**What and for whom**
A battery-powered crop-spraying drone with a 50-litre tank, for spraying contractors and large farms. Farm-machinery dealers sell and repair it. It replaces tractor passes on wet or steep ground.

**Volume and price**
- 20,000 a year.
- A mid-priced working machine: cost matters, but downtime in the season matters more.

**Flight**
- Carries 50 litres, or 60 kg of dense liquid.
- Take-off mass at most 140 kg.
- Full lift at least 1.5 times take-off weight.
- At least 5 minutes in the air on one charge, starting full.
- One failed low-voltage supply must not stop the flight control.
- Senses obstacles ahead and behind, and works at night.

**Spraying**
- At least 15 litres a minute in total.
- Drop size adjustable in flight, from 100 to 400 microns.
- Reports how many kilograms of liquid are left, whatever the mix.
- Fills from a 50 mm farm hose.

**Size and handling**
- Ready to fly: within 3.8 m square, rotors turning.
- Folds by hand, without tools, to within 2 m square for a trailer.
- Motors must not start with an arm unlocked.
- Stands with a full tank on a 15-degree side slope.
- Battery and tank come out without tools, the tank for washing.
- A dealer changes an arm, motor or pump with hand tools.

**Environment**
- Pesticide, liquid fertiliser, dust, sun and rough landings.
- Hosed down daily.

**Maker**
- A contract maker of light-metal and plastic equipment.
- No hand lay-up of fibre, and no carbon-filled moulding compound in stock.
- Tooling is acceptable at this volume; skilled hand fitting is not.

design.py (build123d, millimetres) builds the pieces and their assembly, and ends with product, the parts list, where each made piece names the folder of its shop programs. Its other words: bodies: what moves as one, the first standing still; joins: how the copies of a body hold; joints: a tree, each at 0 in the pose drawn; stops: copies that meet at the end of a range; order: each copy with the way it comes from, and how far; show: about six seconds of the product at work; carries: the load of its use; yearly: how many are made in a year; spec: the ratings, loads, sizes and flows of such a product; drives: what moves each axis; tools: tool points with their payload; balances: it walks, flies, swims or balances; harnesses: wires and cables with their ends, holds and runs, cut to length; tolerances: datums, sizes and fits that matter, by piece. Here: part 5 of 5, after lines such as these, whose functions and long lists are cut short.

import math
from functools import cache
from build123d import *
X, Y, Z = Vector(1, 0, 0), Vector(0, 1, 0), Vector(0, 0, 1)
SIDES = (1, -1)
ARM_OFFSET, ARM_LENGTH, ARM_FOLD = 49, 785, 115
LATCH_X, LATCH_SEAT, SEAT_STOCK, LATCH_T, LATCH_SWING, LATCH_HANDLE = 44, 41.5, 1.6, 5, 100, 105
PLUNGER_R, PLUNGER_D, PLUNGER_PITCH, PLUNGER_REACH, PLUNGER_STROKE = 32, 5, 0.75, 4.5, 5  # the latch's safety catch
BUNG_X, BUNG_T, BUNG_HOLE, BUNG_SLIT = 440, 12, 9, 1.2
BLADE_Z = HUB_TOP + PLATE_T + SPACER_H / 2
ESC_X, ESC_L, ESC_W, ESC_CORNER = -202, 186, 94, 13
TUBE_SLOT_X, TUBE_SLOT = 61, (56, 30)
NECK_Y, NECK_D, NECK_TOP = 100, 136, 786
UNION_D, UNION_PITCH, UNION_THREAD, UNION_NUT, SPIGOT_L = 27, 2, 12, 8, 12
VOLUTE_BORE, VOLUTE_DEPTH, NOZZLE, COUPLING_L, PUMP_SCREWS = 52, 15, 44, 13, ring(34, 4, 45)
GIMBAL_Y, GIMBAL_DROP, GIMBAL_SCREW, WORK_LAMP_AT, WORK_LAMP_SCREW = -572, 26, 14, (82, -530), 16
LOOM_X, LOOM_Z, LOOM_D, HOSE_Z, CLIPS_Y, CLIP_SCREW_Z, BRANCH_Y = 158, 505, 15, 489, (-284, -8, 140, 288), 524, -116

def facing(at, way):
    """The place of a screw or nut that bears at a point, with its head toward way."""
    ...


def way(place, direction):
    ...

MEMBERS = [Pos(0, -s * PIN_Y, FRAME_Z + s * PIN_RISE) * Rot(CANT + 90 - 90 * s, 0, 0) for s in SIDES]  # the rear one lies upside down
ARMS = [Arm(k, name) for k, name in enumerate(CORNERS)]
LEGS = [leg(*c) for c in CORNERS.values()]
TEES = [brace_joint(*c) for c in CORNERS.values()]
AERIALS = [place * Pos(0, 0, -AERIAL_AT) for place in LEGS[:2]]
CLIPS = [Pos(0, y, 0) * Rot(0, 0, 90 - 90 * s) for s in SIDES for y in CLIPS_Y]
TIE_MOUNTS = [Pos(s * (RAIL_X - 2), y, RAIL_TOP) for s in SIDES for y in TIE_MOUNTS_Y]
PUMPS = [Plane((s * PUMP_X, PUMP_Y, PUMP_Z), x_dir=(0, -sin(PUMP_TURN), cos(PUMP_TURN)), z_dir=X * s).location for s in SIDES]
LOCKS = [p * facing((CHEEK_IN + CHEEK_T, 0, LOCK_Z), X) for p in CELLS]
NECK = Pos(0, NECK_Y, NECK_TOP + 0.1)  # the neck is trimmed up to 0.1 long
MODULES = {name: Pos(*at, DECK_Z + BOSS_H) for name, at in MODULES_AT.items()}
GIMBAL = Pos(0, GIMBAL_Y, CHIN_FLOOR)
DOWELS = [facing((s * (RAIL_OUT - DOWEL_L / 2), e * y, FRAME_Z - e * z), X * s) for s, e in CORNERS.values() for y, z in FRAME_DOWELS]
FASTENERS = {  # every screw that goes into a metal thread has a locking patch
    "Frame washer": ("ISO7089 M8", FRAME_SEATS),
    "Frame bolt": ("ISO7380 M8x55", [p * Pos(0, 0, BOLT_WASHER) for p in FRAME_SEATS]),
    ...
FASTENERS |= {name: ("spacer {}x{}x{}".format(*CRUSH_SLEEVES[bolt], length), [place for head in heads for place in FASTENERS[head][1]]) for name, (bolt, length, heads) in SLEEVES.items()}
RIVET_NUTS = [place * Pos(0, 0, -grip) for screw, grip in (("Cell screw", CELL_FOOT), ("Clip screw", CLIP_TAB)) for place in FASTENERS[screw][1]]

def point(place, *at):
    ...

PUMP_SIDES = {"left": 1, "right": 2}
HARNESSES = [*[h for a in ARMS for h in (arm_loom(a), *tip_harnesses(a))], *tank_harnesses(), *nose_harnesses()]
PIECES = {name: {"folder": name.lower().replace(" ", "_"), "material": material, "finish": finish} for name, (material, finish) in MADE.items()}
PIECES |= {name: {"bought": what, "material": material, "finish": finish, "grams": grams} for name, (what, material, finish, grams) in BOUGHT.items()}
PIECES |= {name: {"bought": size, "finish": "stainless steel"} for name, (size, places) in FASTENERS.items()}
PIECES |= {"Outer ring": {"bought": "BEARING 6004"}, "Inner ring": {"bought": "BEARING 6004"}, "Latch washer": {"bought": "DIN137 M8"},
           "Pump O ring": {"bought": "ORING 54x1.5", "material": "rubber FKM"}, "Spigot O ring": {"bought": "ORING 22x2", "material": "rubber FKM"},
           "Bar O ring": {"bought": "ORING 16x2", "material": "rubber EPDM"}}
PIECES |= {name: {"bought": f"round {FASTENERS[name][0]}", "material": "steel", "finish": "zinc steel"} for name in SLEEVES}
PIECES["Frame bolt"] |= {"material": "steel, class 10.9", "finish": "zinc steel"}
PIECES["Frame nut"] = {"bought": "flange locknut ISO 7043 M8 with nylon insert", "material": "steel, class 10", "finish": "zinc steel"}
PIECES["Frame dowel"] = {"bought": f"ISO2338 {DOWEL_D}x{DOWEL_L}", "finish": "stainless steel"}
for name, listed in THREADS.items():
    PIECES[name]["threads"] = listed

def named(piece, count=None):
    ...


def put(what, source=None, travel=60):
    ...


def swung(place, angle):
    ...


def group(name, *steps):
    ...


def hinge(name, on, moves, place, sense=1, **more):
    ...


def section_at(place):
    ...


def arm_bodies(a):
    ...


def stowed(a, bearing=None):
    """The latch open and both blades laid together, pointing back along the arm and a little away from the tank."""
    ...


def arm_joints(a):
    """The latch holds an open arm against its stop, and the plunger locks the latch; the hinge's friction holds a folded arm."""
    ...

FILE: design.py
def arm_joins(a):
    pairs = [("Arm tube", "Arm sleeve", "glue"), ("Cable bung", "Arm tube", "press"), ("Mount cap", "Arm tube", "clamp"),
             ("Controller cover", "Arm tube", "clamp"), ("Thermal pad", "Controller case", "glue"), ("Lamp lens", "Controller case", "glue"),
             ("Potting", "Controller case", "glue"), ("Stator", "Motor base", "glue"), ("Magnet ring", "Motor bell", "glue"), ("Motor shaft", "Motor bell", "press")]
    joins = [[a.one(p), a.one(q), how] for p, q, how in pairs]
    for i in (0, 1):
        joins += [[a.all("Hinge bush", 2)[i], f"Cross member-{1 + (a.end > 0)}", "press"], [a.all("Outer ring", 2)[i], a.one("Motor base"), "press"],
                  [a.all("Inner ring", 2)[i], a.one("Motor shaft"), "press"], [a.all("Blade bush", 2)[i], a.blade(i), "press"], [a.blade(i, "Belly"), a.blade(i), "glue"]]
    return joins + [[a.one("Tee clamp"), f"Landing loop-{1 + (a.side < 0)}", "clamp"], [a.one("Tee clamp"), "Rear brace-1" if a.end > 0 else "Front brace-1", "clamp"]]


def arm_steps(a):
    """Motor and arm are built aside, and pinned to the frame. The press that drives the shaft home backs the lower inner ring."""
    one, up, out, pin, latch = a.one, way(a.tip, Z), way(a.root, X), way(a.pin, Z), way(a.sleeve, -Y)
    slot = ARM_LENGTH + ESC_X - TUBE_SLOT_X - BUNG_X + BUNG_T / 2
    lower, upper = ([a.all("Outer ring", 2)[i], a.all("Inner ring", 2)[i]] for i in (0, 1))
    bell = group(f"{a.name} bell", put(one("Motor bell")), put(one("Magnet ring"), -up), put(one("Motor shaft"), up, 90), put(one("Fan cover"), up), put(a.all("Fan screw", 3), up))
    motor = group(f"{a.name} motor", put(one("Motor base")), put(upper, -up), put([one("Bearing spacer"), one("Shaft spacer")], -up), put(lower, -up), put(one("Stator"), up),
                  put(f"@{a.name} bell", up, 90), put(one("Shaft nut"), -up), put(one("Mount saddle"), -up), put(a.all("Motor screw", 4), -up, 80))
    arm = group(f"{a.name} boom", put(one("Arm sleeve")), put(one("Arm tube"), out, 110),
                *[put(c, pin * s) for c, s in zip(a.all("Sleeve screw", 2), SIDES)], put(one("Stop screw"), latch),
                put(f"@{a.name} motor", up), put(one("Mount cap"), -up), put(a.all("Clamp screw", 4), -up))
    return [bell, motor, arm, put(f"@{a.name} boom", out), put(one("Hinge spring"), pin, 25),
            put(one("Hinge pin"), pin, 120), put(one("Hinge washer"), -pin, 25), put(one("Hinge nut"), -pin, 25),
            put(one("Latch stud"), way(a.stud, Z), 30), put(one("Stud nut"), way(a.stud, -Z), 14),
            put(one("Latch lever"), latch, 30) | swung(a.lever, 60), put(one("Latch washer"), latch, 30), put(one("Latch screw"), latch, 30),
            put([one("Latch plunger"), one("Plunger pin")], latch, 30),
            put(one("Cable bung")) | swung(a.bung * facing((0, 0, BUNG_T / 2), X), 90) | {"path": [list(out * slot), list(latch * -60)]}]


def tip_steps(a):
    """Controller, stalk and pod close round the wiring."""
    one, up, left, fins = a.one, way(a.tip, Z), way(a.tip, Y), way(a.esc, Z)
    return [group(f"{a.name} controller", put(one("Controller case")), put(one("Lamp lens"), fins), put(one("Thermal pad"), -fins), put(one("Controller board"), -fins),
                  put(a.all("Controller screw", 4), -fins), put(one("Potting")) | {"in_place": "poured"}),
            group(f"{a.name} sprayer", put([one("Atomizer motor"), one("Atomizer shaft")]), put(one("Collar gasket"), -up), put(one("Feed collar"), -up),
                  put(a.all("Collar screw", 2), -up), put(one("Inlet elbow"), way(a.tip, X)), put(one("Spray disc"), -up), put(one("Disc nut"), -up)),
            put(one("Stalk back"), -left), put(f"@{a.name} sprayer", left, 90), put(one("Valve"), left), put(one("Stalk front"), left), put(a.all("Stalk screw", 4), left),
            put(f"@{a.name} controller", fins), put(one("Controller cover"), -fins), put(a.all("Case screw", 4), -fins),
            put(one("Left pod"), left, 80), put(a.all("Pod screw", 4)[:2], left), put(one("Right pod"), -left, 80), put(a.all("Pod screw", 4)[2:], -left)]


def rotor_steps(a):
    up, washers, plates = way(a.tip, Z), a.all("Blade washer", 4), a.all("Blade clamp", 2)
    blades = [f"{a.name} bushed blade {i + 1}" for i in (0, 1)]
    return [*[group(blades[i], put(a.blade(i)), put(a.blade(i, "Belly"), -up), put(a.all("Blade bush", 2)[i], up)) for i in (0, 1)],
            group(f"{a.name} propeller", put(plates[0]), put(a.all("Blade pin", 2), -up), put(washers[0::2], up), put(a.one("Hub spacer"), up), *[put(f"@{b}", up) for b in blades],
                  put(washers[1::2], up), put(plates[1], up), put(a.all("Pivot washer", 2), up), put(a.all("Blade nut", 2), up)),
            put(f"@{a.name} propeller", up), put(a.all("Hub screw", 4), up)]


def pump_steps(n, out):
    return [group(f"impeller {n}", put(f"Pump impeller-{n}"), put(f"Impeller magnet-{n}", out)),
            group(f"pump drive {n}", put([f"Pump motor-{n}", f"Pump shaft-{n}"]), put(f"Pump bracket-{n}", -out), put(f"Pump lantern-{n}", -out), put(named("Pump motor screw")[2 * n - 2:2 * n], -out),
                  put(f"Drive magnet-{n}", -out), put(f"Pump can-{n}", -out), put(f"Pump O ring-{n}", -out), put(f"@impeller {n}", -out), put(f"Pump spindle-{n}", -out),
                  put(f"Pump volute-{n}", -out), put(named("Pump screw")[4 * n - 4:4 * n], out, 100), put(f"Pump union-{n}", -out),
                  put(f"Spigot O ring-{n}", -out), put(f"Hose coupling-{n}", way(PUMPS[n - 1], X)))]


def by_heads(piece, travel=60, places=None):
    """One step for each way in which the copies of a screw or nut go in."""
    ways = {}
    for k, place in enumerate(places or FASTENERS[piece][1]):
        ways.setdefault(tuple(round(v, 6) for v in way(place, Z)), []).append(f"{piece}-{k + 1}")
    return [put(names, source, travel) for source, names in ways.items()]


TANK_FEET = [*named("Side foot", 2), "Rear foot-1"]
WELDED = [*TANK_FEET, *named("Pump hanger", 2), "Outlet tee-1", "Meter pad-1", "Gauge boss-1"]  # to the tank, in one jig
ORDER = [
    put("Cross member-1"), put(["Left rail-1", "Right rail-1"], Y, 130), put("Cross member-2", Y, 130), *by_heads("Frame sleeve"), *by_heads("Frame washer"), *by_heads("Frame bolt"),
    *by_heads("Frame nut", 30), *by_heads("Frame dowel", 30, DOWELS),
    put("Tank beam-1", -Z, 80), *by_heads("Rail sleeve", 70), *by_heads("Beam sleeve"), *by_heads("Beam bolt", 100), *by_heads("Beam nut", 20),
    *by_heads("Rivet nut", 30, RIVET_NUTS),
    *[put(c, way(a.pin, Z * s), 25) for a in ARMS for c, s in zip(a.all("Hinge bush", 2), SIDES)], *[put(a.one("Latch sensor"), way(a.sensor, Z)) for a in ARMS],
    *[put(a.one("Sensor nut"), way(a.sensor, -Z), 14) for a in ARMS],
    group("landing gear", put("Landing loop-1"), put("Tee back-1", way(TEES[0], -Z)), put("Tee back-4", way(TEES[3], -Z)), put("Front brace-1", way(TEES[0], Z)),
          put("Rear brace-1", way(TEES[3], Z)), put("Tee back-2", way(TEES[1], -Z)), put("Landing loop-2", way(TEES[1], Z)), put("Tee back-3", way(TEES[2], -Z)),
          *[put(f"Tee clamp-{k + 1}", way(p, Z)) for k, p in enumerate(TEES)], *by_heads("Tee screw"),
          *[put(f"Leg socket {'AB'[k % 2]}-{k // 2 + 1}", way(p, Z), 80) for k, p in enumerate(LEGS)], *by_heads("Leg bolt"), *by_heads("Leg nut"),
          *[put(f"Radio antenna-{k + 1}", way(p, X)) for k, p in enumerate(AERIALS)], *by_heads("Antenna screw"),
          put("Rear radar-1", -Z), put(named("Saddle clip", 2), Z), *by_heads("Hanger screw")),
    put("@landing gear", -Z), *by_heads("Gear washer"), *by_heads("Gear screw", 80),
    put(named("Load cell", 3), Z), *by_heads("Cell screw"),
    *[put([f"Hose branch-{k + 1}", *named("Rail clip", len(CLIPS))[k * len(CLIPS_Y):(k + 1) * len(CLIPS_Y)]], X * -s) for k, s in enumerate(SIDES)],
    *by_heads("Clip screw"), put(named("Tie mount", len(TIE_MOUNTS)), Z),
    *[step for a in ARMS for step in arm_steps(a)],
    *[put(f"Battery guide-{k + 1}", X * -s) for k, s in enumerate(SIDES)], *by_heads("Guide bolt", 80), *by_heads("Guide sleeve"), *by_heads("Guide nut"),
    group("deck", put("Deck-1"), put(named("Deck strut", 2), way(MEMBERS[0], -Z)), put(named("Deck screw")[:4], way(MEMBERS[0], Z), 120),
          put("Rim seal-1") | {"in_place": "wound"}, put("Bay gasket-1", Z),
          put(["Front radar-1", "Battery socket-1", *named("RTK antenna", 2)], Z), *by_heads("Unit screw", 90), *by_heads("RTK screw"),
          put(named("Busbar", 2), -Z), *by_heads("Post screw"), put("Radome-1", Z, 170), put(["Radar seal-1", *named("Antenna seal", 2)], Z, 170),
          *[put(f"Lead grommet-{k + 1}", X * s, 9) for k, s in enumerate(SIDES)]),
    put("@deck", Z), *by_heads("Strut screw"), put(named("Deck screw")[4:], way(MEMBERS[0], Z), 270), *by_heads("Lug screw"), put("Bus cover-1", -Z), *by_heads("Bus cover screw"),
    put(["Main board-1", "Power board-1", *[f"{name}-1" for name in MODULES]], Z), *by_heads("Board screw"),
    *pump_steps(1, X), *pump_steps(2, -X), group("cap", put("Tank cap-1"), put("Vent valve-1", -Z)),
    group("tank", put("Tank-1"), put(WELDED[:-2], -Z), put(WELDED[-2:], -Y), put("Level gauge-1", -Y), put("Suction filter-1", -Z, 80),
          put(["Flow meter-1", "Junction box-1"], -Y), *by_heads("Meter screw"),
          *[put(f"@pump drive {k + 1}") | {"path": [[s * (SPIGOT_L + 1), 0, 0], [0, 0, -110]]} for k, s in enumerate(SIDES)], *by_heads("Bracket screw"),
          put("Cap gasket-1", Z), put("Strainer-1", Z, 100), put("Cap gasket-2", Z),
          put("@cap", Z) | swung(NECK, 90)),
    put("@tank", Z, 460), *by_heads("Tank pin", 45, LOCKS[:2]), put("Tank pin-3") | {"path": [[0, -40, 0], [0, 0, -110], [0, 300, 0]]},
    *[step for a in ARMS for step in tip_steps(a)],
    group("chin", put("Chin cover-1"), put(["Camera mount-1", "Pilot camera-1"], -Z), put(named("Work lamp", 2), -Z), *by_heads("Camera screw", 110)),
    group("nose", put("Nose cover-1"), put("Bar O ring-1", Z), put("Camera bar-1", Z), *by_heads("Bar screw")),
    put("@chin", -Z, 100), *by_heads("Chin screw", 110), put("@nose", Z, 250), *by_heads("Nose screw", 90),
    put("Tail cover-1", way(MEMBERS[1], Z)), *by_heads("Tail screw"),
    *[step for a in ARMS for step in rotor_steps(a)], put("Battery-1", Z, 380)]

SPIN = {f"{a.name} rotor": 1440 * a.hand for a in ARMS} | {f"{a.name} atomizer": 2880 for a in ARMS} | {f"{side} pump": -2880 for side in PUMP_SIDES}

product = {
    "name": "Crop-spraying quadcopter, 50 L",
    "yearly": 20000,
    "pieces": PIECES,
    "bodies": {"frame": [], **{name: body for a in ARMS for name, body in arm_bodies(a).items()}, "camera": ["Pilot camera-1"],
               **{f"{side} impeller": [f"{p}-{n}" for p in ("Pump shaft", "Drive magnet", "Impeller magnet", "Pump impeller")] for side, n in PUMP_SIDES.items()}},
    "joins": [*[join for a in ARMS for join in arm_joins(a)],
              *[[f"{p}-{n}", f"{q}-{n}", how] for n in (1, 2) for p, q, how in (("Pump spindle", "Pump can", "glue"), ("Impeller magnet", "Pump impeller", "glue"),
                                                                                ("Drive magnet", "Pump shaft", "glue"), ("Impeller magnet", "Drive magnet", "magnet"))],
              *[[clip, "Rear brace-1", "clamp"] for clip in named("Saddle clip", 2)], *[[pin, foot, "snap"] for pin, foot in zip(named("Tank pin", 3), TANK_FEET)],
              *[["Battery-1", guide, "snap"] for guide in named("Battery guide", 2)],
              *[[f"Tie mount-{k + 1}", section_at(p), "glue"] for k, p in enumerate(TIE_MOUNTS)],
              *[[f"Frame dowel-{k + 1}", f"Cross member-{1 + (p.position.Y > 0)}", "press"] for k, p in enumerate(DOWELS)],
              *[[f"Rivet nut-{k + 1}", section_at(p), "crimp"] for k, p in enumerate(RIVET_NUTS)],
              ["Vent valve-1", "Tank cap-1", "snap"],
              *[[piece, "Tank-1", "weld"] for piece in WELDED], ["Radome-1", "Front radar-1", "glue"],
              ["Rim seal-1", "Deck-1", "glue"], *[[grommet, "Battery socket-1", "press"] for grommet in named("Lead grommet", 2)]],
    "joints": [*[joint for a in ARMS for joint in arm_joints(a)],
               *[hinge(f"{side} pump", "frame", f"{side} impeller", PUMPS[n - 1]) for side, n in PUMP_SIDES.items()],
               hinge("camera tilt", "frame", "camera", GIMBAL * facing((0, 0, -GIMBAL_DROP), X), range=[-20, 90])],
    "stops": [stop for a in ARMS for stop in (
        *[{"joint": f"{a.name} fold", "at": at, "between": [a.one("Arm sleeve"), f"Cross member-{1 + (a.end > 0)}"]} for at in (0, ARM_FOLD)],
        *[{"joint": f"{a.name} catch", "at": at, "between": [a.one("Plunger pin"), a.one("Latch plunger")]} for at in (0, PLUNGER_STROKE)],
        {"joint": f"{a.name} latch", "at": 0, "between": [a.one("Latch lever"), a.one("Latch stud")]},
        {"joint": f"{a.name} latch", "at": LATCH_SWING, "between": [a.one("Latch lever"), a.one("Stop screw")]})],
    # 46 rpm/V is 0.255 N m an ampere in each phase. Hover at 125 kg takes 306 N, 23 N m and 1310 rpm of each rotor; 1800 rpm and 43 N m give 575 N, and need 44 V.
    # The phase leads set the rated torque; the motor bears 34 N m.
    "drives": [*[{"joint": f"{a.name} rotor", "by": [a.one("Stator"), a.one("Magnet ring")], "rated": 25, "peak": 44, "speed": 10800} for a in ARMS],
               *[{"joint": f"{a.name} atomizer", "by": [a.one("Atomizer motor"), a.one("Atomizer shaft")], "rated": 0.1, "peak": 0.3, "speed": 90000} for a in ARMS],
               *[{"joint": f"{side} pump", "by": [f"Pump motor-{n}", f"Pump shaft-{n}"], "rated": 0.12, "peak": 0.2, "speed": 72000} for side, n in PUMP_SIDES.items()],
               {"joint": "camera tilt", "by": ["Camera mount-1", "Pilot camera-1"], "rated": 0.05, "peak": 0.1, "speed": 90}],
    "tools": [{"on": "Tank-1", "at": [0, NECK_Y, 610], "payload_kg": 60}],
    "balances": True,
    "tolerances": {"together": [["Cross member", "Left rail"], ["Cross member", "Right rail"]]},
    "carries": [{"on": ["Tank-1"], "newtons": 600}],
    "harnesses": HARNESSES,
    "order": ORDER,
    "show": [{"move": {**SPIN, "camera tilt": 60}, "seconds": 4, "steady": True},
             {"move": {f"{a.name} catch": PLUNGER_STROKE for a in ARMS}, "seconds": 0.3},
             {"move": {joint: value + SPIN.get(joint, 0) for a in ARMS for joint, value in stowed(a).items()}, "seconds": 1.5},
             {"move": {f"{a.name} fold": ARM_FOLD for a in ARMS[2:]}, "seconds": 1.2},
             {"move": {f"{a.name} fold": 80 for a in ARMS[:2]}, "seconds": 1}],
    "spec": {"grams": 62000, "volts": 52, "watts": 16000,  # the mass is an estimate, with the battery and an empty tank
             "loads": [*[{"on": a.one("Hub spacer"), "newtons": 575, "way": list(way(a.tip, Z)), "at": point(a.motor, 0, 0, BLADE_Z)} for a in ARMS],
                       *[{"in": volute, "bar": 4} for volute in named("Pump volute", 2)]],
             "flows": [{"of": "water", "bar": 0.05, "in": [0, NECK_Y, 610], "out": point(p, NOZZLE + COUPLING_L - 3, 0, -VOLUTE_DEPTH / 2), "bore": 6} for p in PUMPS]}}
